Subject: Travelling welding arms for our member workshops

We buy jointly for publicly owned rail and tram workshops. They weld long straight seams on vehicle frames by hand and can't find enough welders. We need a six-axis arc welding arm with pedestal, controller and welding source on a 6 m floor track, 100 a year. It goes out as a framework tender, so each machine will be measured against the figures below on delivery.

Seams are up to 3.5 m long, on either side of the track, 0.7 to 1.2 m from its middle and 0.5 to 1.5 m above the floor, with the torch pointing down. The arm carries 6 kg, centred up to 150 mm in front of a tool face to ISO 9409-1-50-4-M6. It travels at 0.8 m/s or more between seams and brings the torch back within 0.5 mm.

Welding is at 300 A, 60% duty, with 1.2 mm wire, either from 15 kg spools (EN ISO 544, S 300) carried along or from a drum. Gas comes from the shop's main. The supply is three-phase 380 V, with 22.6 kW available.

The free strip of floor is 6.8 m by 1.0 m and up to 20 mm out of level. Some doorways pass nothing longer than 3.4 m. The whole machine may weigh 1.8 t. People will step on the track, so allow 1,500 N anywhere between the rails. The shops reach 40 °C, with grinding dust and spatter.

Operators stay outside a fence, and the machine may be restarted only from there. No single fault may defeat a stop, and running past the end of travel at full speed must not wreck the machine.

# The design

**The seam that decides the arm's size**

The hardest seam lies 1.5 m up and 1.2 m out. With the last axis upright, the wire's tip hangs 509 mm under the wrist centre (481 with the bent nozzle upright), so the wrist stands up to 2.01 m up. The shoulder axis is 1.275 m above the floor and 150 mm out from the turning axis. The distance is √(1.05² + 0.73²) = 1.28 m. Links of 600 and 850 mm with a 200 mm elbow offset reach 0.60 + √(0.85² + 0.20²) = 1.47 m.

- A 650 mm forearm would be at full stretch there, with nothing left to tilt the torch.
- Without the 510 mm pedestal the distance becomes 1.63 m, out of reach.

**What each joint must hold**

Masses and their centres are estimates. The worst case is the arm stretched level with 6 kg centred 150 mm ahead of the flange.

| Axis | Needed, N m | Rated / peak, N m | Drive |
|---|---|---|---|
| J1 | 410 to reach 163°/s in 0.5 s (72 kg m² × 5.7 rad/s²) | 370 / 1,100 | 1.2 kW, hollow cycloidal, 117:1 |
| J2 | 9.81 × (31×0.30 + 24×0.65 + 12×1.15 + 2.7×1.5 + 6×1.72) = 520 | 550 / 1,500 | 1.8 kW, cycloidal, 121:1 |
| J3 | 9.81 × (24×0.04 + 12×0.55 + 2.7×0.9 + 6×1.12) = 164 | 190 / 570 | 750 W, cycloidal, 101:1 |
| J4, J5 | 6×9.81×0.25 + 1 for the wrist = 16 | 33 / 98 and 21 / 44 | 200 W each, belt, strain wave |
| J6 | 5, with the load 80 mm off axis | 16 / 44 | 100 W, belt, bevel pair, strain wave |

J2 has 30 N m left, so three more kilograms at the forearm's centre (34 N m) would use it up. That rules out iron beyond the elbow joint; elbow, forearm and wrist are aluminium. Nine M10 screws on a 100 mm circle join J2 to the lower arm: 9 × 27 kN × 0.15 × 0.05 m = 1,820 N m by friction, above the 1,500 N m peak.

**Moving 650 kg along 3.9 m**

A ball screw loses. At 0.8 m/s and 20 mm lead it turns at 2,400 rpm, while a 40 mm core over 4 m whirls at about 700, even with both ends clamped. A rack has no such limit. The pinion has 20 teeth of module 3 on a 10:1 gearbox: 3,000 rpm gives 0.94 m/s.

With the rotor's share, 820 kg must be accelerated. Full speed in 0.5 s takes 1,540 N, against 1,600 N rated. In a stop within 0.25 s the carriage's own 650 kg put 2.4 kN, or 73 N m, on the pinion; the gearbox is rated at 95. The drive can peak at 4,500 N, so its ramps must be limited.

**A bed that passes the door**

Two halves of 3.0 m are bolted and dowelled together. The side beams are 100 × 150 × 10 tube. Half the moving weight, 3.2 kN, at mid-span between feet 2.89 m apart bends one by 0.6 mm; a 5 mm wall would give 1.0 mm. The sag repeats, so it can be taught out.

Rail and rack seats are milled from 20 to 16 mm after welding, because welding pulls the beams out of true. A rib left standing locates the near rail and the rack. Middle lengths of rail and rack bridge the joint. Eight screw feet give about 35 mm either way.

The 3 mm deck lies on three rows of 30 × 40 × 3 tube. A 1,500 N step at mid-span makes 1,500 × 785 / 4 = 294 N m, or 72 MPa before the corner radii are counted.

**Cabinets on the carriage, not on the floor**

With the cabinets on the floor, nine lines would flex in the drag chain, motor and encoder leads among them. On the carriage, five do: mains, welding return, safety line, gas and the operator's lead. That costs about 160 kg of moving mass.

Each cabinet has one fan and two filter covers. At 280 m³/h the air takes up 94 W/K, so the welder's estimated 0.9 kW warms it by 10 K. The controller's fan blows in and keeps dust out. Its door starts 15 mm above the carriage and swings 10 mm over the bed's guard.

**Leads through turning joints**

Leads slung round the outside of the turning base would catch on frames. J1's motor therefore stands beside the axis and leaves its centre free. Twelve leads fill 42% of a 48 mm liner (959 / 2,304 by squared diameters) and hang in a loop inside the pedestal to take up ±165°.

The torch cable runs through J4 and J6. Its rear fitting is 24 mm. The size 17 unit used at J5 has a 19 mm bore, so J6 gets size 25, which leaves a 26 mm way.

**Ends of travel and stops**

Software ends the travel, a safety switch trips 5 mm later, and a shock absorber meets the carriage at 25 mm. It takes 290 J from the carriage (½ × 650 × 0.94²), about 75 J from the rotor and 4,500 N × 0.05 m = 225 J from the drive: 590 J of its 1,360. Rotor and drive push through the gearbox, with 300 J / 0.05 m × 0.03 m = 180 N m against 95 rated; its maker must confirm that as an emergency load, or it must be larger. The next smaller size with this 50 mm stroke takes 620 J, and a carriage a tenth heavier than estimated would use up what that leaves (29 of 30 J). The M45 body asks for a block 54 mm wide and 86 mm high on the bed, and a notch of 136 × 45 mm in the carriage's corner passes this block. J2 and J3 end on elastomer dampers, which are too small with the drives at their peak: 290 + 1,500 × 27/135 = 590 J on J2's 468, and 95 + 570 × 18/98 = 200 J on J3's 165, with the arm's weight still to be added. Larger ones have to be chosen. J1 ends on a soft steel pin that bends and is then replaced.

Stop circuits have two channels, and the only reset is at the station outside the fence. The bed has the socket for that station; the station itself, the pendant and the isolator are still to be specified, and the model doesn't have them.

**Materials and processes at 100 a year**

| Pieces | Material | Process | What it asks |
|---|---|---|---|
| Bed tubes, pedestal column | S235 | sawn, welded | square ends |
| Pads, pedestal plates | S235 | faced after welding | 3 to 4 mm stock |
| Carriage, drive plate, flat brackets | S235 | laser; seats milled or bored | one thickness |
| Cabinets, the bed's guards | DC01 | laser, edges broken, folded | 2 mm inner bends |
| Base | cast iron | sand cast, milled | 1° of draft or more, 3 mm stock, a core |
| Turret, lower arm | ductile iron | sand cast, milled | the same, with cores |
| Elbow, forearm, belt cover, wrist, wrist cap | A356 | sand cast, milled | draft and stock; cores only in elbow and forearm |
| Turret cover | PA12 | powder printed | no tool |
| Rack; gears | C45; 16MnCr5 | toothed; the gears hardened | room for the cutter |
| Pulleys | 6061-T6 | turned, grooves milled | open on one side |

Dies for the castings would not pay at this number. Motors, reducers, rails, chain, feeder, torch and inverter are bought.

The cut edges of guards, end plates and cabinet sheets are broken in a step of its own between laser and paint, because people step over the bed and reach into the cabinets.

**Assembly and service**

1. Join, level and anchor the halves; fit deck, racks, rails and blocks, then the chain.
2. Fit the carriage. A jack screw pushes the drive plate into mesh.
3. Bolt on pedestal and cabinets; the switchgear panel is wired on the bench.
4. Bolt the arm down with four M16 screws, then fit feeder, torch, spool and, last, the bed's guards.

The J4 belt is reached through a window under a lid. One distributor greases all six runner blocks.

**Check against the brief**

| Target | Verdict |
|---|---|
| 3.5 m seams | met, 3.9 m travel |
| Seam zone | met; 1.28 of 1.47 m used at the far upper corner |
| 6 kg at 150 mm | to be tested; on estimated masses, without the cables, J2 needs 520 of 550 N m; the cables have to be added, and past 550 J2 needs a larger drive |
| 0.8 m/s | met, 0.94 |
| Return within 0.5 mm | to be tested; tooth play is up to 0.25 mm before the mesh is set, and the play of gearbox and joints comes on top and has to be worked out |
| 300 A at 60% | met: inverter 350 A at 60%, torch 300 A at 60%; the return lead's studs carry 300 A, and 300 × √0.6 = 232 A of steady current would heat them as much |
| Spool or drum wire | spools met, spindle for S 300; drums missed for now: the conduit has its support, but its length has to be worked out from where each shop stands its drum, and the model doesn't have it |
| Gas from the main | met: M16 inlet on the left end plate, hose to the feeder's valve |
| 380 V, 22.6 kW | met when welding at 300 A: 23 A for the welder, 7.6 for the drives and about 1 for the controls make 32 A, or 21 kVA; at the inverter's full 350 A it would be 35.6 A, or 23.4 kVA, so the inverter must be limited to 300 A |
| Floor strip | met, 6.09 × 0.86 m with supply box and feet |
| 20 mm out of level | met, the feet give about 35 mm |
| 3.4 m doorway | met, 3.0 m |
| 1.8 t | met by estimate, 1.55 t; weigh the first |
| 1,500 N step | tubes met, about 80 of 235 MPa with their corner radii; the sheet between them, estimated at 145 MPa, to be tested |
| 40 °C, dust, spatter | to be tested; the air reaches about 48 °C in the controller and 50 in the welder, for which the makers' ratings must be confirmed; the chain, and the harness at J2 and J3, lie open to spatter and may need covers, which aren't in the model |
| Stops, restart outside | missed until the station is specified; circuits and socket designed in, to be tested |
| Overrun at full speed | missed until the bed's anchors are worked out, the gearbox's load is confirmed and J2 and J3 have larger dampers; the absorber takes 590 of its 1,360 J, to be tested |

Weak spots, all three still open:

- The bed's hold on the floor is missed for now. A full-speed hit can shift a bed that only stands on its feet: the drive's share pushes back on the rack, but the carriage's own leaves at least 290 J / 0.05 m = 5.8 kN. At a friction of 0.3 the feet hold 1,550 × 9.81 × 0.3 = 4.6 kN. Each foot plate therefore has two holes between the beams for anchors up to M16, which must pull the bed down with at least (5.8 − 4.6) / 0.3 = 4 kN in all. The anchors' size has to be worked out for each shop's concrete, and the model doesn't have them.
- At the left end, 2.0 m of chain carries itself; its sag needs a test, and if it drags on the lower run, a stiffer chain is needed, as the carriage would hit rollers on the bed.
- The turret's thick junctions may hold casting voids, and the lower arm's inner wall thins under the J3 boss. First castings need sectioning; voids or a thin wall mean changing the pattern before more are cast.

I won't release a machine to a shop until its anchors are worked out.

design.py (build123d, millimetres) builds the pieces and their assembly, and ends with product, the parts list, where each made piece names the folder of its shop programs. Its other words: bodies: what moves as one, the first standing still; joins: how the copies of a body hold; joints: a tree, each at 0 in the pose drawn; couples: gears, screws, belts and cables; cables: drawn only; order: each copy with the way it comes from, and how far; show: about six seconds of the product at work; yearly: how many are made in a year; spec: the ratings, loads, sizes and flows of such a product; drives: what moves each axis; tools: tool points with their payload. Part 1 of 6:

FILE: design.py
"""Six-axis arc welding arm with pedestal, controller and welding source on a 6 m floor track."""

import math
from collections import namedtuple
from functools import cache
from types import SimpleNamespace as Size

from build123d import *


# ---------------------------------------------------------------- standard sizes
PITCH = {3: 0.5, 4: 0.7, 5: 0.8, 6: 1, 8: 1.25, 10: 1.5, 12: 1.75, 16: 2, 20: 2.5, 22: 1, 45: 1.5}
CLEAR = {3: 3.4, 4: 4.5, 5: 5.5, 6: 6.6, 8: 9, 10: 11, 12: 13.5, 16: 17.5, 20: 22}
HEAD = {3: 5.5, 4: 7, 5: 8.5, 6: 10, 8: 13, 10: 16, 12: 18, 16: 24}  # ISO 4762
BUTTON = {3: (5.7, 1.65), 4: (7.6, 2.2), 5: (9.5, 2.75), 6: (10.5, 3.3)}  # ISO 7380
COUNTERBORE = {3: 6.5, 4: 8, 5: 10, 6: 11, 8: 15, 10: 18}
WASHER = (10.5, 20, 2)  # ISO 7089 M10
CLINCH = Size(hole=5.4, shank=0.9, d=7.9, h=2)  # self-clinching nut M4
EARTH = Size(m=6, l=16, floor=(115, 150), door=(90, 0), base=(-34, -54), bed=(-54, 0))  # self-clinching earth studs
KEYS = {19: (6, 2.5, 2.8), 14: (5, 2, 2.3), 10: (3, 1.2, 1.4), 9: (3, 1.2, 1.4), 8: (3, 1.2, 1.4)}  # DIN 6885, by shaft: width, height over the shaft, depth in the hub; the 100 W motor's 8 mm shaft has its maker's 3 mm key
FACE_SEAL = Size(cord=1.5, depth=1.15, centre=34)  # O-rings between faces, squeezed 23%
RUBBER_GRIP = 0.8  # a rubber bush is this much over its hole
DOWEL_GRIP = 0.02  # the hole that keeps a dowel is reamed this much under
PLAY = 0.04  # a pilot is this much under its H7 seat
TIGHT = 0.06  # interference of a press fit
LIP = 0.7  # a shaft spreads the lip of its seal by this much
LEAD = 0.8  # lead-in chamfer of a seat
STOCK = 3  # machining stock on castings
DRAFT = 1.5
SLOPE = math.tan(math.radians(DRAFT))  # the castings fall away from their partings
X, Y, Z = Vector(1, 0, 0), Vector(0, 1, 0), Vector(0, 0, 1)

# ---------------------------------------------------------------- track
RACK = Size(module=3, teeth=106, side=29, hole_from_back=12, holes=8, sunk=9, end_gap=0.4, backlash=0.15, count=5)  # the middle length bridges the splice
RACK_STEP = RACK.teeth * math.pi * RACK.module
HALF = 2997  # length of one half of the bed
BEAM = Size(w=100, h=150, wall=10, r=20, y=295, z=85)
DECK_Z = BEAM.z + BEAM.h
INNER = 2 * BEAM.y - BEAM.w
PAD = Size(l=HALF / 2, w=100, t=16, stock=20)  # milled from its stock once the half is welded, in two lengths that the table takes in turn
PAD_Z = DECK_Z + PAD.t
CROSS = Size(w=80, h=120, wall=5, r=10, count=4, pitch=865, screw_y=225)
CROSS_XS = [HALF / 2 + (k - (CROSS.count - 1) / 2) * CROSS.pitch for k in range(CROSS.count)]
STRINGER = Size(w=30, h=40, wall=3, r=6, ys=(-195, 0, 195))  # under the deck, the first under the switch flags; a step of 1500 N bends one by 1 mm with 80 MPa, and the sheet between two with 145 MPa
DECK = Size(t=3, gap=1)
SPLICE = Size(t=15, xs=(-180, 0, 180), zs=(35, 110), dowel=12, dowels=(215, 72))
FOOT_PLATE = Size(l=850, w=100, t=12, xs=(58, 2950), stud_y=390, anchor_y=205)  # the floor anchors are set between the beams, before the deck is fitted
FOOT = Size(d=84, rim=6, boss=34, h=26, m=20, stud=125, nut=10, nut_af=30, floor=6)
END = Size(t=8, top=330, w=736, step=262)
GUARD = Size(t=2, r=2, low=230, lip=14, holes=6, edge=22, gap=1)
GUARD_STEP = HALF / 3
RAIL = Size(w=34, h=29, y=305, pitch=80, holes=24, count=3, sunk=12)  # profile rail, size 35; the middle length bridges the splice
BLOCK = Size(l=112, w=70, h=55, under=7.5, holes=50, xs=(-305, -680, -1500))
RACK_LINE = -240  # pitch line, beside the near rail
CHAIN = Size(w=150, h=50, pitch=62.5, bar=30, bar_t=6, plate=10, r=105, pin=12, play=0.5, start=-2912, end=-240, shoe=7, bend=36, lane=33)
CHAIN_LINKS = 94
CHAIN_Z = DECK_Z + CHAIN.h / 2  # pins of the lower run
CHAIN_TOP = DECK_Z + 2 * CHAIN.r - CHAIN.shoe  # underside of the moving end
TRACK_RANGE = (-1170, 2730)

# ---------------------------------------------------------------- carriage
CARRIAGE = Size(l=1540, w=690, t=20, x=-970, sunk=9, seat=1)
TOP = PAD_Z + BLOCK.h + CARRIAGE.t - CARRIAGE.seat
PINION = Size(teeth=20, face=32, hub=48, h=50, bore=25, key=8, key_top=3, key_depth=3.3, z=249, backlash=0.1)
DRIVE = Size(x=-830, y=RACK_LINE + PINION.teeth * RACK.module / 2, l=200, w=170, t=15, screws=(164, 134), window=130)
JACK = Size(l=70, w=24, h=20, gap=12, screws=46, z=10)
GEARBOX = Size(d=115, l=125, adaptor=40, pilot=80, pilot_h=5, pcd=100, ratio=10)
PEDESTAL = Size(x=-480, h=510, column=300, wall=8, r=12, foot=430, top=350, t=22, stock=25, bolts=370, window=250, gusset=(62, 320, 12))  # both plates are faced from their stock once it is welded
CHAIN_BRACKET = Size(x=-260, t=6, r=6, w=150, foot=58, shelf=38)
RED = Size(x=-1503, y=0, l=450, w=600, h=735)
BLACK = Size(x=-1127, y=-50, l=300, w=500, h=575)
CABINET = Size(t=2, r=2, floor=3, chamfer=25, flange=26, inset=45, rail=14, gasket=2, step=15)  # the controller's door ends one step over the carriage, so that it swings out 10 over the bed's guard
HINGE = Size(leaf=45, h=50, t=2, knuckle=8, reach=36, screws=30, zs=(-212, 212))  # on the controller's far left corner
TRANSFORMER = Size(l=300, w=150, h=240, x=-120, y=20)  # it stands lengthwise, clear of the switchgear
INVERTER = Size(l=150, w=370, h=440, y=-32, outlet=(320, 425))  # its fan draws air in at the foot and blows it out at the head
BAFFLE = Size(z=304, gap=2)  # it parts the inverter's fresh air from its spent air
JUNCTION = Size(x=-800, y=225, l=160, w=120, h=80, lid=62, mouth=100, terminals=(-34, 40, 30), gland=22, gland_z=48, glands={"mains": (-34, 18), "return": (0, 16), "safety": (30, 9)})
SUPPLY = Size(z=148, gas_y=160, station_y=205)  # supply box, gas inlet and the socket for the operator's station, outside on the left end plate
TRAY = Size(t=2, r=2, x=(-1540, -745), y=(82, 240), floor=241, lip=22, screws=(3, 280))  # under the carriage
CLIP = Size(cable=5, w=12, t=1, reach=10, lane=100, xs=(-480, -690))  # for the switches' leads
GREASER = Size(x=-1722, y=170, l=110, w=30, h=35, outlet=(23, 14))  # under the carriage
PINION_GUARD = Size(r=63, t=3, low=243, over_rack=283, seam=5, notch=68)

# ---------------------------------------------------------------- ends of the travel: the software limit, then a switch, then a shock absorber
# At 0.94 m/s the carriage carries 290 J and the motor's rotor 75 J, and the drive adds up to 225 J over the stroke: 590 J against the absorber's 1360 J.
OVERRUN = Size(switch=5, buffer=25)
STRIKER = Size(l=44, w=45, h=20, screws=(-13, -33), notch=(136, 45))
STRIKER_XS = (CARRIAGE.x - CARRIAGE.l / 2 + STRIKER.notch[0], CARRIAGE.x + CARRIAGE.l / 2)
BUFFER = Size(m=45, l=195, body=120, stroke=50, rod=13, head=(35, 18), ring=(55, 9), y=-331, z=310, xs=[x + end + math.copysign(OVERRUN.buffer, end) for x, end in zip(STRIKER_XS, TRACK_RANGE)])
BUFFER_BLOCK = Size(l=60, w=54, h=86, behind=(12, 0), foot=(-13, 7), over_guard=15, over_rail=34, lip=(-21, 75))  # the right one stands between two screws of the rail; both are stepped under the guard's lip
SWITCH = Size(d=18, l=55, block=(40, 26, 22), xs=(-1690, -1610, -380))  # home, left end, right end; 3 over the flags, 15 over the deck
FLAG = Size(l=100, w=30, t=12, y=STRINGER.ys[0])
FLAG_XS = [x + end + math.copysign(OVERRUN.switch + FLAG.l / 2, end) for x, end in zip(SWITCH.xs[1:], TRACK_RANGE)]

# ---------------------------------------------------------------- arm: axes
SHOULDER = Size(x=150, z=440)
LOWER_ARM = 600
ELBOW_OFFSET = 200
FOREARM = 850
FLANGE_Z = 100
LEAN, RISE, NOD = 2, 7, 66

# ---------------------------------------------------------------- arm: bought drives
SERVO = {
    130: Size(body=145, cap=42, cap_d=96, pilot=110, pilot_h=5, pcd=145, m=8, t=12, shaft=19, l=30, socket=40, watts=1800, nm=5.7, grams=8200),
    110: Size(body=135, cap=38, cap_d=84, pilot=95, pilot_h=4, pcd=130, m=8, t=12, shaft=19, l=30, socket=24, watts=1200, nm=4.0, grams=6000),
    80: Size(body=122, cap=35, cap_d=66, pilot=70, pilot_h=3, pcd=90, m=5, t=8, shaft=19, l=30, socket=12, watts=750, nm=2.4, grams=3400),
    60: Size(body=95, cap=25, cap_d=44, pilot=50, pilot_h=3, pcd=70, m=4, t=7, shaft=14, l=30, socket=7, watts=200, nm=0.64, grams=1400),
    40: Size(body=88, cap=22, cap_d=30, pilot=30, pilot_h=2.5, pcd=46, m=3, t=5, shaft=8, l=25, socket=5, watts=100, nm=0.32, grams=700),
}
MOTOR_RIBS = Size(count=4, w=5, depth=2, least=110)  # along each side of the larger motors
FLAT = 0.8  # depth of the two flats on a wave generator's shaft
MOTOR_KEY = Size(start=8, short=2)  # the key begins so far from the flange, and ends so far short of the shaft's end
RUN_OUT = 7  # a cross hole at the end of a blind keyway
DRAW_BOLT = Size(m=6, l=40, thread=19)  # it pulls a gear against the end of a 19 mm shaft
RV1 = Size(out=150, nose=176, flange=222, pilot=190, z0=25, z1=47, l=62, out_pcd=120, out_n=9, out_m=10, case_pcd=207, case_n=12, case_m=8, hub=86, hub_z=75, hub_pcd=74, bore=57, ratio=32.54)
RV2 = Size(out=136, nose=150, flange=183, pilot=154, z0=22, z1=40, l=50, out_pcd=100, out_n=9, out_m=10, case_pcd=169, case_n=16, case_m=8, teeth=54)
RV3 = Size(out=94, nose=110, flange=133, pilot=113, z0=22, z1=40, l=50, out_pcd=72, out_n=9, out_m=8, case_pcd=123, case_n=16, case_m=5, teeth=45)
CYCLOID = Size(ratio=40, gear_z=51.5, gear_t=8.5, crank=12, motor_z=105)
WAVE32 = Size(flange=142, t=8, out_pcd=132, d=110, l=50, case_pcd=96, n=12, m=5, spigot=70, spigot_h=3, cup=66, shaft=45, bore=36, reach=91)
WAVE25 = Size(flange=110, t=7, out_pcd=102, d=85, l=37, case_pcd=74, n=12, m=4, spigot=56, spigot_h=2, cup=56, shaft=38, bore=29, reach=65)
WAVE17 = Size(flange=80, t=6, out_pcd=73, d=64, l=28, case_pcd=55, n=8, m=3, spigot=44, spigot_h=2, cup=42, shaft=25, bore=19, reach=47)
WAVE_RATIO = 50
BEVEL = Size(module=1.5, pinion=18, crown=36, face=6, hub=17.01, shoulder=22, back=34, recess=(11, 25), crown_hub=50, crown_back=24)  # the hub is an m5 bearing seat

# ---------------------------------------------------------------- arm: made gears, shafts and pulleys
INPUT_GEAR = Size(module=1, teeth=18, d=32, start=6, socket=30, sleeve=33.5, neck=14, gear=45, end=53.5)
J1_PINION = Size(module=1.5, teeth=25, d=32, start=6, socket=30, sleeve=35, neck=28, gear=39, end=55)
CENTRE_GEAR = Size(module=1.5, teeth=90, t=15, bore=62)
BACKLASH = 0.08
J1_MOTOR = Size(angle=140, r=CENTRE_GEAR.module * (CENTRE_GEAR.teeth + J1_PINION.teeth) / 2, z=173)
J1_TUBE = Size(d=55, bore=51, l=119, seal=68, seal_h=8, liner=48, collar=1.5, grommet=13, squeeze=2.4)
BELT = Size(pitch=5, w=9, t=2, under_pitch=0.57, groove_r=1.6, groove_depth=2.2, tip_r=0.5, flange=2, face=9.5, take_up=3)  # HTD 5M: its teeth are 2.06 high, R1.49, with R0.43 at their roots
PULLEYS = {"Motor pulley": (24, 14), "J4 pulley": (36, WAVE32.shaft), "J5 pulley": (24, WAVE17.shaft), "J6 motor pulley": (20, 8), "J6 pulley": (16, 9)}
J4_BELT, J5_BELT, J6_BELT = 94.5, 340, 430  # centres of the stock lengths 340, 800 and 950
CROSS_SHAFT = Size(d=10, tip=9, collar=18.5, start=25.5, end=108, key=8, keys=(38, 102), washer=(4.3, 9, 0.8))

# ---------------------------------------------------------------- arm: castings
BASE = Size(d=312, h=148, wall=11, lug=35, lug_h=26, toe=233, blend=14, bolts=265, deck=(28, 43), box=(306, 220, 145), box_wall=9, stop=(215, 290, 70, 168), stop_slope=0.2, stop_wall=8, well=64)
TURRET = Size(d=356, z0=152, z1=172, skirt=236, barrel=200, barrel_y=(-50, 48), reducer_y=-57, stop=(128, 172, 215, 250, 90))
COLUMN = [  # z, x0, x1, y0, y1, corner
    (165, 32, 166, -56, 72, 26), (215, 34, 160, -50, 62, 24), (280, 36, 160, -46, 54, 22), (340, 48, 186, -45, 46, 20),
    (390, 66, 218, -44, 42, 18), (440, 70, 230, -43, 40, 18)]
COLUMN_POCKET = (54, 148, 198, 296, 32)  # x0, x1, z0, z1, floor
ARM = [  # z, half width, y outside, y inside, corner
    (-30, 78, -79, -59, 5), (10, 86, -100, -58, 9), (55, 81, -132, -58, 12), (105, 73, -160, -68, 14), (155, 68, -168, -93, 14),
    (210, 66, -168, -98, 14), (440, 64, -168, -98, 14), (490, 64, -161, -92, 14), (540, 67, -125, -62, 12), (585, 70, -88, -39, 9), (625, 63, -61, -38, 5)]
CHANNEL = [  # z, half width, floor
    (-100, 70, -82), (-30, 68, -82), (35, 66, -82), (85, 52, -82), (125, 44, -88), (165, 52, -103), (210, 56, -106), (440, 54, -106),
    (490, 50, -99), (525, 52, -76), (555, 54, -62), (600, 55, -62), (685, 56, -62)]
ARM_END = Size(low_d=184, low_y=(-80, -54), high_d=150, high_y=(-60, -34), wall=8, box=(130, 482), posts=(170, 465), post_x=42, ports=(236, 399), port=50, lip=(20, 11))
LOW_EARS = (62, 172), [(-128, 56, 5), (-68, 56, 5), (-71, 108, 10), (-102, 178, 5), (-128, 178, 5)]  # where the stop's ears run out, and their side view in y and z
HIGH_EARS = (4, 72), [(-72, 526, 4), (-36, 526, 4), (-36, 574, 4), (-72, 574, 4)]
ELBOW = Size(barrel=160, barrel_y=(-30, 68), reducer_y=-37, drum=176, rear=140, front=255, near=-150, near_h=170, far=136, far_h=84, wall=(172, 186), lug=(-48, 28, -84, 36), plate=6, cables=40, pad=97, side=9, chamber=70)
ELBOW_LID = Size(t=3, y=(-52, 58), h=104, window=(-44, 50, 76), screws=[(y, z) for y in (-40, 46) for z in (-45, 45)])  # over the J4 belt
NECK = [  # u, half width, v0, v1, corner
    (300, 69, -69, 69, 64), (335, 70, -69, 74, 58), (370, 71, -70, 92, 38), (395, 71, -71, 104, 22), (412, 70, -71, 106, 16)]
FORE = Size(ring=152, neck=140, box=(376, 570, 17, 110), box_y=90, wall=7, inner=-52, floor=-59, rim=-97, cover=-117, seam=602, end=51, hub=120, motor_v=64, j5_y=-66, j6_y=-85, plate=5)
BEAM_OUTLINE = [(378, 17, 16), (520, 17, 200), (615, 6, 150), (625, 111, 90), (378, 110, 16)]  # u, v, corner; the round end lies between the third and fourth
WRIST = Size(y=-46, plate=84, plate_t=13, w=95, top=26, bottom=86, wall=43, collar=(121, 63), sunk=4.5)  # the collar round the J6 output: its diameter, and where it begins
J5_SWING = 110
SCALLOP = Size(play=2, pad=(70, 10))  # in the forearm's beam, for that collar with the wrist raised fully; the diameter and height of the pad behind it
GEAR_CASE = Size(half=40, flange=5, dome=(31, 38), hood=(21.5, -17, -21.5), top=-3, crown=(59, 7.5), pinion=(34, -20, -17), seal=(35, 4, 4))  # over the bevel gears; its inside
TURRET_COVER = Size(plan=[(-100, -135, 18), (92, -135, 14), (124, -96, 14), (124, -60, 6), (-26, -60, 6), (-26, -30, 6), (-100, -30, 12)], top=286, knee=62, nose=228, wall=3, slot=38, outlet=(-15, 254, 20), screws=[(-78, -112), (-78, -50), (40, -112)])

# ---------------------------------------------------------------- arm: hard stops about 3 degrees past the ranges, and the harness's clamps
# J1: a soft steel pin under the turret meets a rib in the base. It bears the drive's peak (8.5 kN) with 245 MPa; at full speed it takes the 270 J by bending 25 degrees under 21 kN, and is then replaced.
J1_STOP = Size(r=129.5, pin=(22, 90), grip=0.04, depth=42, rib=(121, 34, 120))  # the rib's inner radius, width and top
# J2, J3: an ear on each flank of the lower arm meets a damper on a block of the housing. Angles are from upright, and the ear's from the arm.
# J2 at full speed brings 290 J, and drive and weight add 175 J over the stroke: 25 kN. J3 brings 95 J and 55 J: 12 kN.
STOP_PAST = 3
J2_STOP = Size(range=(-70, 100), r=135, y=-98, ear=48, ear_r=162, d=65, l=58, stroke=27, joules=468, m=12, thread=18, foot=56, block=(-128, 20))
J3_STOP = Size(range=(100, 260), r=98, y=-52, ear=62, ear_r=116, d=43, l=38, stroke=18, joules=165, m=8, thread=10, foot=34, block=(-72, 10))
DAMPERS = {"J2 damper": J2_STOP, "J3 damper": J3_STOP}
HARNESS = {  # diameters, in their order across the base; they fill 42% of the liner in J1
    "current": 16, "gas": 8, "feeder": 6, "J3 encoder": 7, "J1 encoder": 7, "J2 encoder": 7, "J4": 8, "J5": 8, "J6": 8, "J3 power": 8, "J1 power": 10, "J2 power": 10}
HARNESS_WEB = 1.5  # between the ways of a grommet
J1_RING = Size(r=17.5, start=20, order=("J2 power", "J2 encoder", "J1 encoder", "J1 power", "J3 power", "J3 encoder", "J4", "J5", "J6", "feeder", "gas"))  # the leads round the welding cable
HARNESS_LOOP = Size(w=102, depth=380)  # it hangs in the pedestal, so that 1.2 m take up J1's twist: 140 degrees a metre
STRAIN_RELIEF = Size(x=-198, l=152, w=20, h=24, z=18.5, screws=136)
HARNESS_CLAMP = Size(bore=32, wall=5, w=14, lift=10, aside=40, t=3)
POSTS = {"Clamp post": 36, "Tall clamp post": 50}

# ---------------------------------------------------------------- welding gear
FEEDER_BRACKET = Size(t=4, r=4, u=(-250, 26), y=(-40, 60), lip=22)
FEEDER = Size(u=-172, base=ELBOW.lug[2] + FEEDER_BRACKET.t, l=160, motor=152, rolls=(-66, 6), roll=36)
SPOOL = Size(x=-110, y=128, z=430, d=300, w=103, bore=50.5, hood=166, wing=(-206, 79), arc=(40, 130))  # 15 kg spool, EN ISO 544 S 300: 100 to 103 wide, bore 50.5 to 53
SPOOL_BRAKE = Size(spindle=50, seat=98, m=12, stud=70, screwed=18, pin=17, wire=2, spring=18, coils=4, free=28, fitted=20)  # 80 N on the keeper, which floats
LINER_TAB = Size(x=-149, z=88, w=36, t=3)  # it holds the end of the wire's liner over the spool
SPOOL_POST = Size(t=8, r=12, w=70, x=15, y=116, foot=46, knee=365)
BAR = Size(side=25, wall=2, x=-160, y=-85, z=263, end=-535, eye=-513, eye_t=6, foot=(70, 50, 12))
BRACKET = Size(t=8, w=50, x=(-33, 40), l=100, holder=(57, 50, 20), holder_z=176, slot=7)
TORCH = Size(sensor=44, sensor_l=62, cone=32, d=20, knee=365, bend=31, r=80, neck=30, nozzle=130, bore=22, cable=20, fitting=24, way=26, cable_r=60)  # the cable holds 70 mm2 of copper, the liner, the gas and the sensor's lead; its rear fitting passes the way through the wrist

ON_CARRIAGE = Pos(0, 0, TOP)
ON_BASE = Pos(PEDESTAL.x, 0, TOP + PEDESTAL.h)
ON_ARM = ON_BASE * Pos(SHOULDER.x, 0, SHOULDER.z) * Rot(0, LEAN, 0)
ON_ELBOW = ON_ARM * Pos(0, 0, LOWER_ARM) * Rot(0, -LEAN - RISE, 0) * Pos(0, 0, ELBOW_OFFSET)
ON_WRIST = ON_ELBOW * Pos(FOREARM, 0, 0) * Rot(0, 90 + NOD, 0)


# ================================================================ sketches and features
Seat = namedtuple("Seat", "name plane d depth rise cored lead", defaults=(0, 0, 0, 0))  # round face or bore: from rise above the plane to depth below
Flat = namedtuple("Flat", "name plane l w rise")  # faced rectangle
Keyseat = namedtuple("Keyseat", "name plane l w depth")  # slot with round ends along the plane's x
Holes = namedtuple("Holes", "name plane points d depth kind sunk", defaults=("drill", None))  # kind: drill, tap, ream, spot; sunk: counterbore (d, depth)


def face(origin, normal=Z, x=None):
    """A plane that looks out of the metal."""
    return Plane(origin, x or (Y if abs(Vector(normal).X) > 0.99 else X), normal)


def polar(r, angle):
    return r * math.cos(math.radians(angle)), r * math.sin(math.radians(angle))


def ring(count, pcd, start=None):
    return [polar(pcd / 2, (180 / count if start is None else start) + 360 * k / count) for k in range(count)]


def corners(l, w):
    return [(a * l / 2, b * w / 2) for a in (-1, 1) for b in (-1, 1)]


def row(count, pitch, y=0, x=0):
    return [(x + (k - (count - 1) / 2) * pitch, y) for k in range(count)]


def tapped(name, plane, points, m, depth):
    return Holes(name, plane, points, m, depth, "tap")


def clear(name, plane, points, m, depth, sunk=0):
    return Holes(name, plane, points, CLEAR[m], depth, "drill", (COUNTERBORE[m], sunk) if sunk else None)


def spot_faces(name, plane, points, d, depth):
    return Holes(name, plane, points, d, depth, "spot")


def tooling(plane, points, depth):
    """Holes for the fixture's screws"""
    return Holes("tooling holes", plane, points, CLEAR[6], depth)


def rounded(points):
    """A polygon of (x, y) or (x, y, corner radius)."""
    spots, turns = [Vector(p[0], p[1]) for p in points], []
    for k, (spot, point) in enumerate(zip(spots, points)):
        r = point[2] if len(point) > 2 else 0
        back, on = (spots[k - 1] - spot).normalized(), (spots[(k + 1) % len(spots)] - spot).normalized()
        half = math.radians(back.get_angle(on)) / 2
        turns.append([spot + back * (r / math.tan(half)), spot + (back + on).normalized() * (r / math.sin(half) - r), spot + on * (r / math.tan(half))] if r else [spot])
    edges = []
    for turn, following in zip(turns, turns[1:] + turns[:1]):
        edges += [Edge.make_three_point_arc(*turn)] if len(turn) > 1 else []
        edges += [Edge.make_line(turn[-1], following[0])] if (turn[-1] - following[0]).length > 1e-6 else []
    sketch = Face(Wire(edges))
    return sketch if sketch.normal_at().Z > 0 else -sketch


def oblong(x0, x1, y0, y1, r=0):
    return rounded([(x0, y0, r), (x1, y0, r), (x1, y1, r), (x0, y1, r)])


def folded(line, t, r):
    """The section of a sheet of thickness t that lies to the left of the line, with inner bend radius r."""
    spots = [Vector(*p) for p in line]
    lefts = [Z.cross((b - a).normalized()) for a, b in zip(spots, spots[1:])]
    near, far = [], []
    for k, spot in enumerate(spots):
        a, b = lefts[max(k - 1, 0)], lefts[min(k, len(lefts) - 1)]
        out, turn = spot + (a + b) * (t / (1 + a.dot(b))), a.cross(b).Z
        radii = (0, 0) if abs(turn) < 1e-9 else (r + t, r) if turn > 0 else (r, r + t)
        near.append((spot.X, spot.Y, radii[0]))
        far.append((out.X, out.Y, radii[1]))
    return rounded(near + far[::-1])


def spun(profile, plane=Plane.XY):
    """A profile of (radius, height[, corner]) revolved about the plane's normal."""
    return Solid.revolve(Plane.XZ * rounded(profile), 360, Axis.Z).moved(plane.location)


def rod(d, z0, z1, plane=Plane.XY):
    return Solid.make_cylinder(d / 2, z1 - z0, plane.offset(z0))


def slab(x0, x1, y0, y1, z0, z1, r=0):
    return Solid.extrude(Pos(0, 0, z0) * oblong(x0, x1, y0, y1, r), Z * (z1 - z0))


def key(l, w, z0, z1):
    """A bar with round ends along x."""
    x, r = (l - w) / 2, w / 2
    ends = [Edge.make_three_point_arc((side * x, -side * r), (side * l / 2, 0), (side * x, side * r)) for side in (1, -1)]
    return Solid.extrude(Pos(0, 0, z0) * Face(Wire([ends[0], Edge.make_line((x, r), (-x, r)), ends[1], Edge.make_line((-x, -r), (x, -r))])), Z * (z1 - z0))


def keyway(shaft, z0, z1):
    """In a hub, on its +x side."""
    w, _, depth = KEYS[shaft]
    return slab(0, shaft / 2 + depth, -w / 2, w / 2, z0, z1)


def zero_mark(spot, way):
    """It lines up with its mate across the joint at the axis's zero"""
    return Holes("zero mark", face(spot, way), [(0, 0)], 3, 2.5)


def drafted(plane, x0, x1, y0, y1, r, height, slope=SLOPE):
    """A block that stands on the plane and tapers away from it."""
    e = abs(height) * slope
    return Solid.make_loft([(plane * oblong(x0, x1, y0, y1, r)).outer_wire(), (plane.offset(height) * oblong(x0 + e, x1 - e, y0 + e, y1 - e, max(r - e, 1))).outer_wire()], True)


def stations(rows, step=22):
    """Rows at even steps, on curves through the given ones that never overshoot."""
    rates = [[(v - u) / (b[0] - a[0]) for u, v in zip(a, b)] for a, b in zip(rows, rows[1:])]
    slopes = [rates[0], *([2 * p * q / (p + q) if p * q > 0 else 0 for p, q in zip(a, b)] for a, b in zip(rates, rates[1:])), rates[-1]]
    count = max(round((rows[-1][0] - rows[0][0]) / step), 6)
    for i in range(count + 1):
        s = rows[0][0] + (rows[-1][0] - rows[0][0]) * i / count
        k = max(n for n in range(len(rates)) if rows[n][0] <= s)
        h = rows[k + 1][0] - rows[k][0]
        t = (s - rows[k][0]) / h
        yield [(1 + 2 * t) * (1 - t) ** 2 * a + t * (1 - t) ** 2 * h * p + t * t * (3 - 2 * t) * b + t * t * (t - 1) * h * q for a, b, p, q in zip(rows[k], rows[k + 1], slopes[k], slopes[k + 1])]


def flowing(rows, plane):
    """A cast body along the plane's normal through rows (z, x0, x1, y0, y1, corner); it is drafted both ways from y = 0."""
    wires = []
    for z, x0, x1, y0, y1, r in stations(rows):
        low, high = -y0 * SLOPE * 1.3, y1 * SLOPE * 1.3
        wires.append((plane.offset(z) * rounded([(x0, 0), (x0 + low, y0, r), (x1 - low, y0, r), (x1, 0), (x1 - high, y1, r), (x0 + high, y1, r)])).outer_wire())
    return Solid.make_loft(wires)


def gear(module, teeth, backlash=BACKLASH):
    """Involute teeth of 20 degrees, the first on +x."""
    pitch_r, pressure = module * teeth / 2, math.radians(20)
    base, tip, root = pitch_r * math.cos(pressure), pitch_r + module, pitch_r - 1.25 * module
    involute = lambda r: math.tan(a := math.acos(min(base / r, 1))) - a
    half = lambda r: math.degrees((math.pi * module / 2 - backlash) / (2 * pitch_r) + involute(pitch_r) - involute(r))
    low, step, edges = max(base, root + 0.4 * module), 360 / teeth, []
    foot = min(half(low) + math.degrees(0.3 * module / root), 0.47 * step)
    radii = (low, (low + tip) / 2, tip)
    for k in range(teeth):
        at = lambda r, angle: Vector(*polar(r, k * step + angle))
        knee = root + 0.3 * (low - root), half(low) + 0.25 * (foot - half(low))
        edges += [
            Edge.make_three_point_arc(at(root, -foot), at(knee[0], -knee[1]), at(low, -half(low))),
            Edge.make_three_point_arc(*(at(r, -half(r)) for r in radii)),
            Edge.make_three_point_arc(at(tip, -half(tip)), at(tip, 0), at(tip, half(tip))),
            Edge.make_three_point_arc(*(at(r, half(r)) for r in radii[::-1])),
            Edge.make_three_point_arc(at(low, half(low)), at(*knee), at(root, foot)),
            Edge.make_three_point_arc(at(root, foot), at(root, step / 2), at(root, step - foot))]
    return Face(Wire(edges))


def machine(features):
    """Cuts seats, flats and holes into the piece that is being built."""
    bores = []
    for f in features:
        if isinstance(f, Flat):
            add(slab(-f.l / 2, f.l / 2, -f.w / 2, f.w / 2, 0, f.rise, 10 if min(f.l, f.w) > 72 else 5).moved(f.plane.location), mode=Mode.SUBTRACT)
        elif isinstance(f, Keyseat):
            add(key(f.l, f.w, -f.depth, 1).moved(f.plane.location), mode=Mode.SUBTRACT)
        elif isinstance(f, Seat):
            r = f.d / 2
            mouth = [(r, -f.lead), (r + f.lead, 0), (0, 0)] if f.lead else [(r, f.rise), (0, f.rise)]
            add(spun([(0, -f.depth), (r, -f.depth), *mouth], f.plane), mode=Mode.SUBTRACT)
        else:
            mouth = [(f.d / 2, -f.sunk[1]), (f.sunk[0] / 2, -f.sunk[1]), (f.sunk[0] / 2, 1)] if f.sunk else [(f.d / 2, 1)]
            bore = spun([(0, -f.depth), (f.d / 2, -f.depth), *mouth, (0, 1)])
            bores += [bore.moved(f.plane.location * Pos(x, y)) for x, y in f.points]
    if bores:
        add(bores, mode=Mode.SUBTRACT)


def named(features, name):
    return next(f for f in features if f.name == name)


def turned(profile, features=()):
    """A piece revolved about z, then drilled."""
    with BuildPart() as piece:
        with BuildSketch(Plane.XZ):
            add(rounded(profile))
        revolve(axis=Axis.Z)
        machine(features)
    return piece.part


def plate(outline, t, features=()):
    """A plate whose upper face is z = 0."""
    with BuildPart() as piece:
        with BuildSketch():
            add(outline)
        extrude(amount=-t)
        machine(features)
    return piece.part


def bent(line, t, r, width, features=(), plane=Plane.XZ):
    """A strip folded to the line, centred on the plane."""
    with BuildPart() as piece:
        with BuildSketch(plane):
            add(folded(line, t, r))
        extrude(amount=width / 2, both=True)
        machine(features)
    return piece.part


def tube(w, h, wall, r, length, features=()):
    """A length of box section along x, centred."""
    with BuildPart() as piece:
        with BuildSketch(Plane.YZ):
            RectangleRounded(w, h, r)
            RectangleRounded(w - 2 * wall, h - 2 * wall, r - wall, mode=Mode.SUBTRACT)
        extrude(amount=length / 2, both=True)
        machine(features)
    return piece.part


def centred(l, w, r=0):
    return oblong(-l / 2, l / 2, -w / 2, w / 2, r)


def slotted(outline, holes):
    """The holes drawn out along x, so that the plate can tension its belt."""
    with BuildSketch() as sketch:
        add(outline)
        with Locations(*holes.points):
            SlotCenterToCenter(BELT.take_up, holes.d, mode=Mode.SUBTRACT)
    return sketch.sketch


def disc(d):
    return Face(Wire.make_circle(d / 2))


UPPER = Plane.XY


# ================================================================ bed
def make_beam():
    return tube(BEAM.w, BEAM.h, BEAM.wall, BEAM.r, HALF)


CROSS_CUTS = [tapped("deck screws", face((0, 0, CROSS.h / 2)), row(2, 2 * CROSS.screw_y), 5, CROSS.wall + 1)]


def make_cross_member():
    return tube(CROSS.w, CROSS.h, CROSS.wall, CROSS.r, INNER, CROSS_CUTS)


STRINGER_Z = DECK_Z - DECK.t - STRINGER.h / 2


def make_stringer():
    return tube(STRINGER.w, STRINGER.h, STRINGER.wall, STRINGER.r, CROSS.pitch - CROSS.w)


def make_deck_ledge():
    """It carries the deck's edge along the end plate."""
    return tube(STRINGER.w, STRINGER.h, STRINGER.wall, STRINGER.r, INNER)


GUARD_SCREWS = row(GUARD.holes, round((GUARD_STEP - 2 * GUARD.edge) / (GUARD.holes - 1)))
RACK_SCREWS = row(RACK.holes, round(RACK_STEP / RACK.holes))
RACK_BACK = RACK_LINE - RACK.side + RACK.module
RAIL_LENGTH = RAIL.holes * RAIL.pitch
RACK_XS, RAIL_XS, GUARD_XS = ([x for x, _ in row(count, step)] for count, step in ((RACK.count, RACK_STEP), (RAIL.count, RAIL_LENGTH), (6, GUARD_STEP)))
RIB = (-RACK_BACK - BEAM.y, RAIL.y - RAIL.w / 2 - BEAM.y)  # the datum that is left standing between the rack and the near rail


def pad_cuts(end, rack, k):
    """A pad's +y edge is its outer one; the splice lies toward +x (end = 1) or -x (-1), k lengths away."""
    def on_pad(middles, spots, y):
        return [(end * ((k + 0.5) * PAD.l - x - dx), y) for x in middles for dx, _ in spots if k < (x + dx) / PAD.l < k + 1]

    seats = [(-PAD.w / 2 - 15, RIB[0]), (RIB[1], PAD.w / 2 + 15)] if rack else [(-PAD.w / 2 - 5, PAD.w / 2 + 5)]
    return [
        *(Flat("seat", face((0, (y0 + y1) / 2, 0)), PAD.l + 40, y1 - y0, PAD.stock - PAD.t) for y0, y1 in seats),
        tapped("rail screws", UPPER, on_pad(RAIL_XS, row(RAIL.holes, RAIL.pitch), RAIL.y - BEAM.y), 8, PAD.t),
        tapped("guard screws", face((0, PAD.w / 2, -PAD.t / 2), Y), on_pad(GUARD_XS, GUARD_SCREWS, 0), 6, 16),
        *[tapped("rack screws", UPPER, on_pad(RACK_XS, RACK_SCREWS, RIB[0] - RACK.hole_from_back), 8, PAD.t)] * rack]


def pad_name(side, rack, k):
    return ("left " * (side < 0) + "outer " * k + ("rack pad" if rack else "rail pad")).capitalize()


PADS = {pad_name(side, rack, k): (side if rack else -side, rack, k) for side in (-1, 1) for rack in (True, False) for k in (0, 1)}


def make_pad(name):
    """The seats are z = 0."""
    with BuildPart() as pad:
        with BuildSketch(Plane.XY.offset(-PAD.t)):
            Rectangle(PAD.l, PAD.w)
        extrude(amount=PAD.stock)
        machine(pad_cuts(*PADS[name]))
    return pad.part


SPLICE_CUTS = [
    clear("splice bolts", UPPER, [(x, z) for x in SPLICE.xs for z in SPLICE.zs], 12, SPLICE.t),
    Holes("own dowel", UPPER, [SPLICE.dowels], SPLICE.dowel - DOWEL_GRIP, SPLICE.t, "ream"),
    Holes("other half's dowel", UPPER, [(-SPLICE.dowels[0], SPLICE.dowels[1])], SPLICE.dowel, SPLICE.t, "ream")]


def make_splice_plate():
    return plate(oblong(-INNER / 2, INNER / 2, 0, BEAM.h - DECK.t), SPLICE.t, SPLICE_CUTS)


FOOT_PLATE_CUTS = [
    clear("studs", UPPER, [(0, -FOOT_PLATE.stud_y), (0, FOOT_PLATE.stud_y)], FOOT.m, FOOT_PLATE.t),
    clear("floor anchors", UPPER, [(0, -FOOT_PLATE.anchor_y), (0, FOOT_PLATE.anchor_y)], 16, FOOT_PLATE.t)]


def make_foot_plate():
    return plate(centred(FOOT_PLATE.w, FOOT_PLATE.l, 4), FOOT_PLATE.t, FOOT_PLATE_CUTS)


FOOT_PROFILE = [(FOOT.m / 2, 0), (FOOT.d / 2, 0), (FOOT.d / 2, FOOT.rim), (FOOT.boss / 2, FOOT.h - 10), (FOOT.boss / 2, FOOT.h - 1), (FOOT.boss / 2 - 1, FOOT.h), (FOOT.m / 2, FOOT.h)]


def make_foot_pad():
    return turned(FOOT_PROFILE)


def end_plate(features=()):
    """Its upper face is the outer one."""
    side = [(BEAM.y + BEAM.w / 2, BEAM.z), (BEAM.y + BEAM.w / 2, END.step), (END.w / 2, END.step), (END.w / 2, END.top)]
    return plate(rounded(side + [(-y, z) for y, z in side[::-1]]), END.t, features)


def make_end_plate():
    return end_plate()


def ear_holes(l, m, t=3):
    return clear("ears", face((0, 0, t)), row(2, l), m, t)


def earth_hole(plane, spot, t):
    return Holes("earth stud", plane, [spot], EARTH.m, t)


SWITCH_EARS = ear_holes(SWITCH.block[0] + 14, 6)
JUNCTION_EARS = ear_holes(JUNCTION.l + 16, 6)
GREASER_EARS = ear_holes(GREASER.l - 14, 6)
TRANSFORMER_EARS = ear_holes(TRANSFORMER.l + 20, 8)
TRANSFORMER_SCREWS = [(0, y) for y, _ in TRANSFORMER_EARS.points]
INVERTER_EARS = ear_holes(INVERTER.l + 20, 8)
CHAIN_SCREWS = [(0, -45), (0, 45)]
ENTRY_D = 70
BULKHEADS = {  # fine thread and its length, bore, the body's diameter and length, the nut's width and height
    "Gas fitting": Size(m=16, pitch=1, l=18, bore=6, d=19, body=20, across=19, nut=5),
    "Current socket": Size(m=24, pitch=1.5, l=24, bore=0, d=30, body=70, across=30, nut=8),
    "Station socket": Size(m=20, pitch=1.5, l=18, bore=0, d=26, body=55, across=24, nut=5),
    "Liner coupling": Size(m=12, pitch=1, l=12, bore=2, d=16, body=30, across=17, nut=5)}


def bulkhead_hole(name, plane, spot, t):
    return Holes(name, plane, [spot], BULKHEADS[name].m + 0.5, t)


SUPPLY_PLANE = face((-CHAIN.lane, SUPPLY.z, 0))
SUPPLY_CUTS = [
    Holes("cables", SUPPLY_PLANE, [(0, 0)], ENTRY_D, END.t), tapped("supply box", SUPPLY_PLANE, JUNCTION_EARS.points, 6, END.t),
    earth_hole(SUPPLY_PLANE, EARTH.bed, END.t), bulkhead_hole("Gas fitting", UPPER, (-SUPPLY.gas_y, SUPPLY.z), END.t), bulkhead_hole("Station socket", UPPER, (-SUPPLY.station_y, SUPPLY.z), END.t)]


def make_left_end_plate():
    return end_plate(SUPPLY_CUTS)


def make_bulkhead(name):
    """Its shoulder is z = 0, and its thread points to -z."""
    b = BULKHEADS[name]
    r, bore = b.d / 2, b.bore / 2
    return turned([(bore, -b.l), (b.m / 2, -b.l), (b.m / 2, 0), (r, 0), (r, 0.3 * b.body), (r - 2, 0.3 * b.body), (r - 2, b.body - 1), (r - 3, b.body), (bore, b.body)])


def make_bulkhead_nut(name):
    b = BULKHEADS[name]
    return make_nut(b.m, b.across, b.nut)


SUPPLY_X = CHAIN.start - 5  # where the cables come up into the chain
DECK_CUTS = [clear("deck screws", UPPER, [(x - HALF / 2, y) for x in CROSS_XS for y in (-CROSS.screw_y, CROSS.screw_y)], 5, DECK.t)]
ANCHOR_DECK_CUTS = [*DECK_CUTS, clear("chain", face((CHAIN.start - 42 + HALF / 2, 0, 0)), CHAIN_SCREWS, 6, DECK.t)]


def make_deck():
    return plate(centred(HALF - DECK.gap, INNER - 2 * DECK.gap), DECK.t, DECK_CUTS)


def make_anchor_deck():
    mouth = Pos(SUPPLY_X + HALF / 2, 0) * centred(40, CHAIN.w - 16, 4)
    return plate(centred(HALF - DECK.gap, INNER - 2 * DECK.gap) - mouth, DECK.t, ANCHOR_DECK_CUTS)


def make_switch_flag():
    return plate(centred(FLAG.l, FLAG.w, 3), FLAG.t)


GUARD_OUT = END.w / 2 - BEAM.y - BEAM.w / 2
GUARD_LINE = [(GUARD.t, GUARD.low), (GUARD.t, END.step), (GUARD_OUT, END.step), (GUARD_OUT, END.top), (GUARD_OUT - GUARD.lip, END.top)]
GUARD_CUTS = [clear("guard screws", face((0, GUARD.t, PAD_Z - PAD.t / 2), Y), GUARD_SCREWS, 6, GUARD.t)]


def make_guard():
    return bent(GUARD_LINE, GUARD.t, GUARD.r, GUARD_STEP - GUARD.gap, GUARD_CUTS, Plane.YZ)


def rail_section(grow=0.0):
    w, h = RAIL.w / 2 + grow, RAIL.h + grow
    side = [(w, 0), (w, 8), (w - 5, 12), (w - 5, 16), (w, 20), (w, h - 3), (w - 3, h)]
    return rounded(side + [(-y, z) for y, z in side[::-1]])


RAIL_CUTS = [clear("rail screws", face((0, 0, RAIL.h)), row(RAIL.holes, RAIL.pitch), 8, RAIL.h, RAIL.sunk)]


def make_rail():
    with BuildPart() as rail:
        with BuildSketch(Plane.YZ):
            add(rail_section())
        extrude(amount=RAIL_LENGTH / 2, both=True)
        machine(RAIL_CUTS)
    return rail.part


BLOCK_CUTS = [tapped("block screws", face((0, 0, BLOCK.h)), corners(BLOCK.holes, BLOCK.holes), 8, 13)]


def make_runner_block():
    with BuildPart() as block:
        add(slab(-BLOCK.l / 2 + 16, BLOCK.l / 2 - 16, -BLOCK.w / 2, BLOCK.w / 2, BLOCK.under, BLOCK.h))
        add(slab(-BLOCK.l / 2, BLOCK.l / 2, -BLOCK.w / 2 + 1, BLOCK.w / 2 - 1, BLOCK.under, BLOCK.h - 2, 3))  # end caps with wipers
        with BuildSketch(Plane.YZ):
            add(rail_section(0.03))
        extrude(amount=BLOCK.l, both=True, mode=Mode.SUBTRACT)
        machine(BLOCK_CUTS)
    return block.part


RACK_CUTS = [clear("rack screws", face((0, RACK_BACK - RACK_LINE + RACK.hole_from_back, RACK.side)), RACK_SCREWS, 8, RACK.side, RACK.sunk)]


def make_rack():
    """The pitch line is the x axis; the teeth point to +y, and the ends lie in gaps."""
    m, lean, end = RACK.module, math.tan(math.radians(20)), (RACK_STEP - RACK.end_gap) / 2
    half = (math.pi * m / 2 - RACK.backlash) / 2
    tooth = [(-half - 1.25 * m * lean, -1.25 * m), (-half + m * lean, m), (half - m * lean, m), (half + 1.25 * m * lean, -1.25 * m)]
    teeth = [(x + dx, y) for x, _ in row(RACK.teeth, math.pi * m) for dx, y in tooth]
    with BuildPart() as rack:
        with BuildSketch():
            add(rounded([(-end, m - RACK.side), (-end, -1.25 * m), *teeth, (end, -1.25 * m), (end, m - RACK.side)]))
        extrude(amount=RACK.side)
        machine(RACK_CUTS)
    return rack.part


BUFFER_BLOCK_CUTS = [
    *(Flat("rebate", face((0, y + side * 37, rise), -Z), BUFFER_BLOCK.l + 30, 74, rise) for y, side, rise in zip(BUFFER_BLOCK.foot, (-1, 1), (BUFFER_BLOCK.over_guard, BUFFER_BLOCK.over_rail))),
    Flat("lip rebate", face((0, BUFFER_BLOCK.lip[0] - 37, BUFFER_BLOCK.lip[1])), BUFFER_BLOCK.l + 30, 74, BUFFER_BLOCK.h - BUFFER_BLOCK.lip[1]),
    tapped("buffer", face((BUFFER_BLOCK.l / 2, 0, BUFFER.z - PAD_Z), X), [(0, 0)], BUFFER.m, BUFFER_BLOCK.l)]


def make_buffer_block():
    """Its foot stands between the guard and the rail, and is welded on the three sides that are free."""
    b = BUFFER_BLOCK
    with BuildPart() as block:
        Box(b.l, b.w, b.h, align=(Align.CENTER, Align.CENTER, Align.MIN))
        machine(BUFFER_BLOCK_CUTS)
    return block.part


def make_buffer():
    """The absorber's body, threaded all along; its rear end is z = 0."""
    b, floor = BUFFER, BUFFER.body - BUFFER.stroke - 30
    return turned([(0, 0), (b.m / 2 - 1, 0), (b.m / 2, 1), (b.m / 2, b.body), (b.rod / 2, b.body), (b.rod / 2, floor), (0, floor)])


def make_buffer_ram():
    b, (d, h) = BUFFER, BUFFER.head
    return turned([(0, b.body - 28), (b.rod / 2, b.body - 28), (b.rod / 2, b.l - h), (d / 2, b.l - h), (d / 2, b.l, 2), (0, b.l)])


STRIKER_CUTS = [tapped("striker screws", UPPER, [(x, 0) for x in STRIKER.screws], 8, STRIKER.h)]


def make_striker():
    """With the carriage's edge it makes the face that meets the buffer."""
    return plate(oblong(-STRIKER.l, 0, -STRIKER.w / 2, STRIKER.w / 2), STRIKER.h, STRIKER_CUTS)


def cheeks(outer, x0, x1, pivot):
    """Both cheeks of one end of a link: the outer ones have the holes, the inner ones the pins."""
    c, solids = CHAIN, []
    y0, y1 = (c.w / 2 - c.plate / 2 + c.play / 2, c.w / 2) if outer else (c.w / 2 - c.plate, c.w / 2 - c.plate / 2 - c.play / 2)
    for side in (-1, 1):
        eye = face((pivot, 0, 0), Y * side)
        cheek = rod(c.h, y0, y1, eye) + slab(x0, x1, *sorted((side * y0, side * y1)), -c.h / 2, c.h / 2)
        solids.append(cheek - rod(c.pin + 2 * c.play, y0, y1, eye) if outer else cheek + rod(c.pin, y1, c.w / 2, eye))
    return solids

def make_chain_link():
    c, middle = CHAIN, CHAIN.pitch / 2
    web = middle - c.h / 2 - c.play
    with BuildPart() as link:
        add([slab(middle - web, middle + web, y - c.plate / 2, y + c.plate / 2, -c.h / 2, c.h / 2) for y, _ in row(2, c.w - c.plate)])
        add(cheeks(False, 0, middle, 0) + cheeks(True, middle, c.pitch, c.pitch))
        add([slab(middle - c.bar / 2, middle + c.bar / 2, c.plate - c.w / 2, c.w / 2 - c.plate, z - c.bar_t / 2, z + c.bar_t / 2) for z, _ in row(2, c.h - c.bar_t - 1)])
    return link.part


FIXED_END_CUTS = [clear("end screws", face((-42, 0, CHAIN.shoe - CHAIN.h / 2)), CHAIN_SCREWS, 6, CHAIN.shoe)]
MOVING_END_CUTS = [clear("end screws", face((-2, 0, -CHAIN.h / 2)), CHAIN_SCREWS, 6, CHAIN.shoe)]


def make_fixed_end():
    c = CHAIN
    with BuildPart() as end:
        add(slab(-60, -c.h / 2 - 1, -c.w / 2, c.w / 2, -c.h / 2, c.shoe - c.h / 2))
        add(cheeks(True, -60, 0, 0))
        machine(FIXED_END_CUTS)
    return end.part


def make_moving_end():
    c, half = CHAIN, CHAIN.w / 2 - CHAIN.plate / 2 - CHAIN.play / 2
    with BuildPart() as end:
        add(slab(-c.h / 2, 9, -half, half, -c.h / 2 - c.shoe, -c.h / 2))
        add(cheeks(False, -c.h / 2, 0, 0))
        add([slab(-c.h / 2, -14, y - 3, y + 3, -c.h / 2, -11) for y, _ in row(12, 11)])  # the comb that the cables are tied to
        machine(MOVING_END_CUTS)
    return end.part


def chain_pins(travel):
    """(x, z) of the pins from the fixed end on, along the deck, round the loop and back to the carriage."""
    c, step = CHAIN, 2 * math.asin(CHAIN.pitch / 2 / CHAIN.r)

    def laid(turn):
        pins = [(c.start + k * c.pitch, CHAIN_Z) for k in range(int((turn - c.start) / c.pitch) + 1)]
        gap = turn - pins[-1][0]
        angle = math.acos((gap ** 2 + 2 * c.r ** 2 - c.pitch ** 2) / (2 * c.r * math.hypot(gap, c.r))) - math.atan2(gap, c.r)
        while angle < math.pi:
            pins.append((turn + c.r * math.sin(angle), CHAIN_Z + c.r - c.r * math.cos(angle)))
            angle += step
        top = CHAIN_Z + 2 * c.r
        x = pins[-1][0] - math.sqrt(c.pitch ** 2 - (top - pins[-1][1]) ** 2)
        return pins + [(x - k * c.pitch, top) for k in range(CHAIN_LINKS + 1 - len(pins))]

    turn = 0
    for _ in range(12):
        turn += (c.end + travel - laid(turn)[-1][0]) / 2
    return laid(turn)


def chain_headings(travel):
    pins = chain_pins(travel)
    return [math.degrees(math.atan2(abs(b[1] - a[1]), b[0] - a[0])) for a, b in zip(pins, pins[1:])]


@cache
def chain_bends(travel):
    headings = chain_headings(travel)
    return [b - a for a, b in zip([0] + headings, headings)]


# ================================================================ carriage and pedestal
def cabinet_screws(c):
    return corners(c.l - 2 * CABINET.inset, c.w - 2 * CABINET.inset)


def on_deck(x, y):
    return face((x - CARRIAGE.x, y, 0))


JACK_Y = DRIVE.y + DRIVE.w / 2 + JACK.gap + JACK.w / 2
PEDESTAL_DOWELS = [(-120, PEDESTAL.bolts / 2), (-120, -PEDESTAL.bolts / 2)]
CABINET_ENTRY = (0, 200)  # cable hole in a cabinet's floor
HARNESS_RISE = (-820, 122)
BRACKET_SCREWS = [(38, -50), (38, 50)]
TRAY_SCREWS = [(x, y) for y in (TRAY.y[0] - TRAY.lip + 9, TRAY.y[1] + TRAY.lip - 9) for x, _ in row(*TRAY.screws, x=sum(TRAY.x) / 2)]
CLIP_SPOTS = [(x, -20, 90) for x in SWITCH.xs] + [(x, CLIP.lane, 0) for x in CLIP.xs]  # x and y of the lead, and its heading
CLIP_SCREWS = [(x + polar(CLIP.reach, way - 90)[0], y + polar(CLIP.reach, way - 90)[1]) for x, y, way in CLIP_SPOTS]
BLOCK_SEATS = [Flat("block seat", face((0, side * (RAIL.y + 12), CARRIAGE.seat - CARRIAGE.t), -Z), CARRIAGE.l + 40, 100, CARRIAGE.seat) for side in (-1, 1)]
UNDERSIDE = face((-CARRIAGE.x, 0, -CARRIAGE.t), -Z)
CARRIAGE_WINDOWS = [
    Holes("pinion", on_deck(DRIVE.x, DRIVE.y), [(0, 0)], DRIVE.window, CARRIAGE.t),
    Holes("cables", on_deck(0, 0), [HARNESS_RISE, (JUNCTION.x, JUNCTION.y), *((c.x + CABINET_ENTRY[0], c.y + CABINET_ENTRY[1]) for c in (RED, BLACK))], ENTRY_D, CARRIAGE.t)]
CARRIAGE_CUTS = [
    clear("block screws", on_deck(0, 0), [(x + a, y + b) for x in BLOCK.xs for y in (-RAIL.y, RAIL.y) for a, b in corners(BLOCK.holes, BLOCK.holes)], 8, CARRIAGE.t, CARRIAGE.sunk),
    tapped("pedestal", on_deck(PEDESTAL.x, 0), corners(PEDESTAL.bolts, PEDESTAL.bolts), 16, CARRIAGE.t),
    Holes("pedestal dowels", on_deck(PEDESTAL.x, 0), PEDESTAL_DOWELS, 10 - DOWEL_GRIP, CARRIAGE.t, "ream"),
    tapped("drive plate", on_deck(DRIVE.x, DRIVE.y), corners(*DRIVE.screws), 10, CARRIAGE.t),
    tapped("jack block", on_deck(DRIVE.x, JACK_Y), row(2, JACK.screws), 8, CARRIAGE.t),
    tapped("controller", on_deck(RED.x, RED.y), cabinet_screws(RED), 8, CARRIAGE.t),
    tapped("welder", on_deck(BLACK.x, BLACK.y), cabinet_screws(BLACK), 8, CARRIAGE.t),
    tapped("chain bracket", on_deck(CHAIN_BRACKET.x, 0), BRACKET_SCREWS, 8, CARRIAGE.t),
    tapped("junction box", on_deck(JUNCTION.x, JUNCTION.y), JUNCTION_EARS.points, 6, CARRIAGE.t),
    clear("striker screws", on_deck(0, BUFFER.y), [(x + side * dx, 0) for x, side in zip(STRIKER_XS, (-1, 1)) for dx in STRIKER.screws], 8, CARRIAGE.t, CARRIAGE.sunk),
    tapped("grease distributor", on_deck(GREASER.x, GREASER.y), [(0, y) for y, _ in GREASER_EARS.points], 6, CARRIAGE.t),
    tapped("switches", on_deck(0, FLAG.y), [(x + dx, 0) for x in SWITCH.xs for dx, _ in SWITCH_EARS.points], 6, CARRIAGE.t),
    tapped("cable tray", UNDERSIDE, [(x, -y) for x, y in TRAY_SCREWS], 5, 13),
    tapped("clips", UNDERSIDE, [(x, -y) for x, y in CLIP_SCREWS], 4, 12),
    tapped("transformer", on_deck(RED.x + TRANSFORMER.x, RED.y + TRANSFORMER.y), TRANSFORMER_SCREWS, 8, CARRIAGE.t),
    tapped("inverter", on_deck(BLACK.x, BLACK.y + INVERTER.y), INVERTER_EARS.points, 8, CARRIAGE.t)]


def make_carriage():
    x, y, (l, w) = CARRIAGE.l / 2, CARRIAGE.w / 2, STRIKER.notch
    outline = rounded([(l - x, -y, 5), (x, -y, 5), (x, y, 5), (-x, y, 5), (-x, w - y, 5), (l - x, w - y, 3)])
    return plate(outline, CARRIAGE.t, BLOCK_SEATS + CARRIAGE_WINDOWS + CARRIAGE_CUTS)


TRAY_TOP = TOP - CARRIAGE.t
TRAY_CUTS = [clear("tray screws", face((0, 0, TRAY_TOP - TRAY.t), -Z), [(x, -y) for x, y in TRAY_SCREWS], 5, TRAY.t)]


def make_cable_tray():
    """It carries the cables between the holes of the carriage."""
    (y0, y1), top = TRAY.y, TRAY_TOP - TRAY.t
    line = [(y0 - TRAY.lip, top), (y0, top), (y0, TRAY.floor), (y1, TRAY.floor), (y1, top), (y1 + TRAY.lip, top)]
    return bent(line, TRAY.t, TRAY.r, TRAY.x[1] - TRAY.x[0], TRAY_CUTS, Plane.YZ.offset(sum(TRAY.x) / 2))


CLIP_CUTS = [clear("clip screw", face((0, CLIP.reach, CLIP.t)), [(0, 0)], 4, CLIP.t)]


def make_lead_clip():
    """The lead runs along x."""
    c, r = CLIP, CLIP.cable / 2
    return bent([(-r, 0), (-r, c.cable), (r, c.cable), (r, 0), (c.reach + 5, 0)], c.t, 0.5, c.w, CLIP_CUTS, Plane.YZ)


DRIVE_PLATE_CUTS = [
    Seat("gearbox pilot", UPPER, GEARBOX.pilot, DRIVE.t + 0.5, lead=LEAD),
    clear("gearbox", UPPER, ring(4, GEARBOX.pcd), 10, DRIVE.t),
    Holes("plate screws", UPPER, corners(*DRIVE.screws), 12, DRIVE.t),  # oversize, to set the mesh
    tooling(UPPER, corners(DRIVE.screws[0], 50), DRIVE.t)]


def make_drive_plate():
    return plate(centred(DRIVE.l, DRIVE.w, 6), DRIVE.t, DRIVE_PLATE_CUTS)


def pinion_guard_outline():
    """(angle, height) of the strip: it is cut away over the rack, and its seam lets a key through to the set screw."""
    g = PINION_GUARD
    high, step, end, notch = TOP - g.low, g.over_rack - g.low, 360 - 2 * g.seam, g.notch - g.seam
    return [(0, step), (notch, step), (notch, 0), (end - notch, 0), (end - notch, step), (end, step), (end, high), (0, high)]


def make_pinion_guard():
    g, ((_, step), (notch, _), _, (back, _), _, _, (end, high), _) = PINION_GUARD, pinion_guard_outline()
    with BuildPart() as guard:
        for start, arc, low in ((0, end, step), (notch, back - notch, 0)):
            with BuildSketch(Plane.XZ.rotated((0, 0, start))):
                add(oblong(g.r - g.t, g.r, low, high))
            revolve(axis=Axis.Z, revolution_arc=arc)
    return guard.part


JACK_CUTS = [clear("block screws", UPPER, row(2, JACK.screws), 8, JACK.h), tapped("jack screw", face((0, JACK.w / 2, JACK.z - JACK.h), Y), [(0, 0)], 8, JACK.w)]


def make_jack_block():
    return plate(centred(JACK.l, JACK.w), JACK.h, JACK_CUTS)


PINION_TIP = RACK.module * (PINION.teeth / 2 + 1)
PINION_PROFILE = [(PINION.bore / 2 + LEAD, 0), (PINION_TIP - 1, 0), (PINION_TIP, 1), (PINION_TIP, PINION.face), (PINION.hub / 2, PINION.face), (PINION.hub / 2, PINION.h - 1), (PINION.hub / 2 - 1, PINION.h),
                  (PINION.bore / 2 + LEAD, PINION.h), (PINION.bore / 2, PINION.h - LEAD), (PINION.bore / 2, LEAD)]
PINION_CUTS = [tapped("set screw", face((PINION.hub / 2, 0, (PINION.face + PINION.h) / 2), X), [(0, 0)], 6, PINION.hub / 2 - 4)]  # it bears on the key


def toothed(profile, teeth, z0, z1, features=(), slot=None):
    """A turned blank with its teeth cut between z0 and z1."""
    with BuildPart() as wheel:
        add(spun(profile))
        with BuildSketch(Plane.XY.offset(z0)):
            Circle(teeth.bounding_box().max.X + 2)
            add(teeth, mode=Mode.SUBTRACT)
        extrude(amount=z1 - z0, mode=Mode.SUBTRACT)
        if slot:
            add(slot, mode=Mode.SUBTRACT)
        machine(features)
    return wheel.part


def make_track_pinion():
    slot = slab(0, PINION.bore / 2 + PINION.key_depth, -PINION.key / 2, PINION.key / 2, 0, PINION.h)  # DIN 6885
    return toothed(PINION_PROFILE, gear(RACK.module, PINION.teeth, PINION.backlash), 0, PINION.face, PINION_CUTS, slot)


GEARBOX_H = GEARBOX.l + GEARBOX.adaptor
GEARBOX_CUTS = [tapped("gearbox", face((0, 0, 0), -Z), ring(4, GEARBOX.pcd), 10, 20)]
HUB_SEAT = face((-14, 5, GEARBOX_H - 16), Y)
CLAMP_CUTS = [Holes("clamp screw", HUB_SEAT.offset(15), [(0, 0)], CLEAR[5], 20, "drill", (9.5, 15)), tapped("clamp thread", HUB_SEAT.offset(-5.75), [(0, 0)], 5, 13)]
ADAPTOR_CUTS = [tapped("motor", face((0, 0, GEARBOX_H)), ring(4, SERVO[130].pcd), 8, 20)]
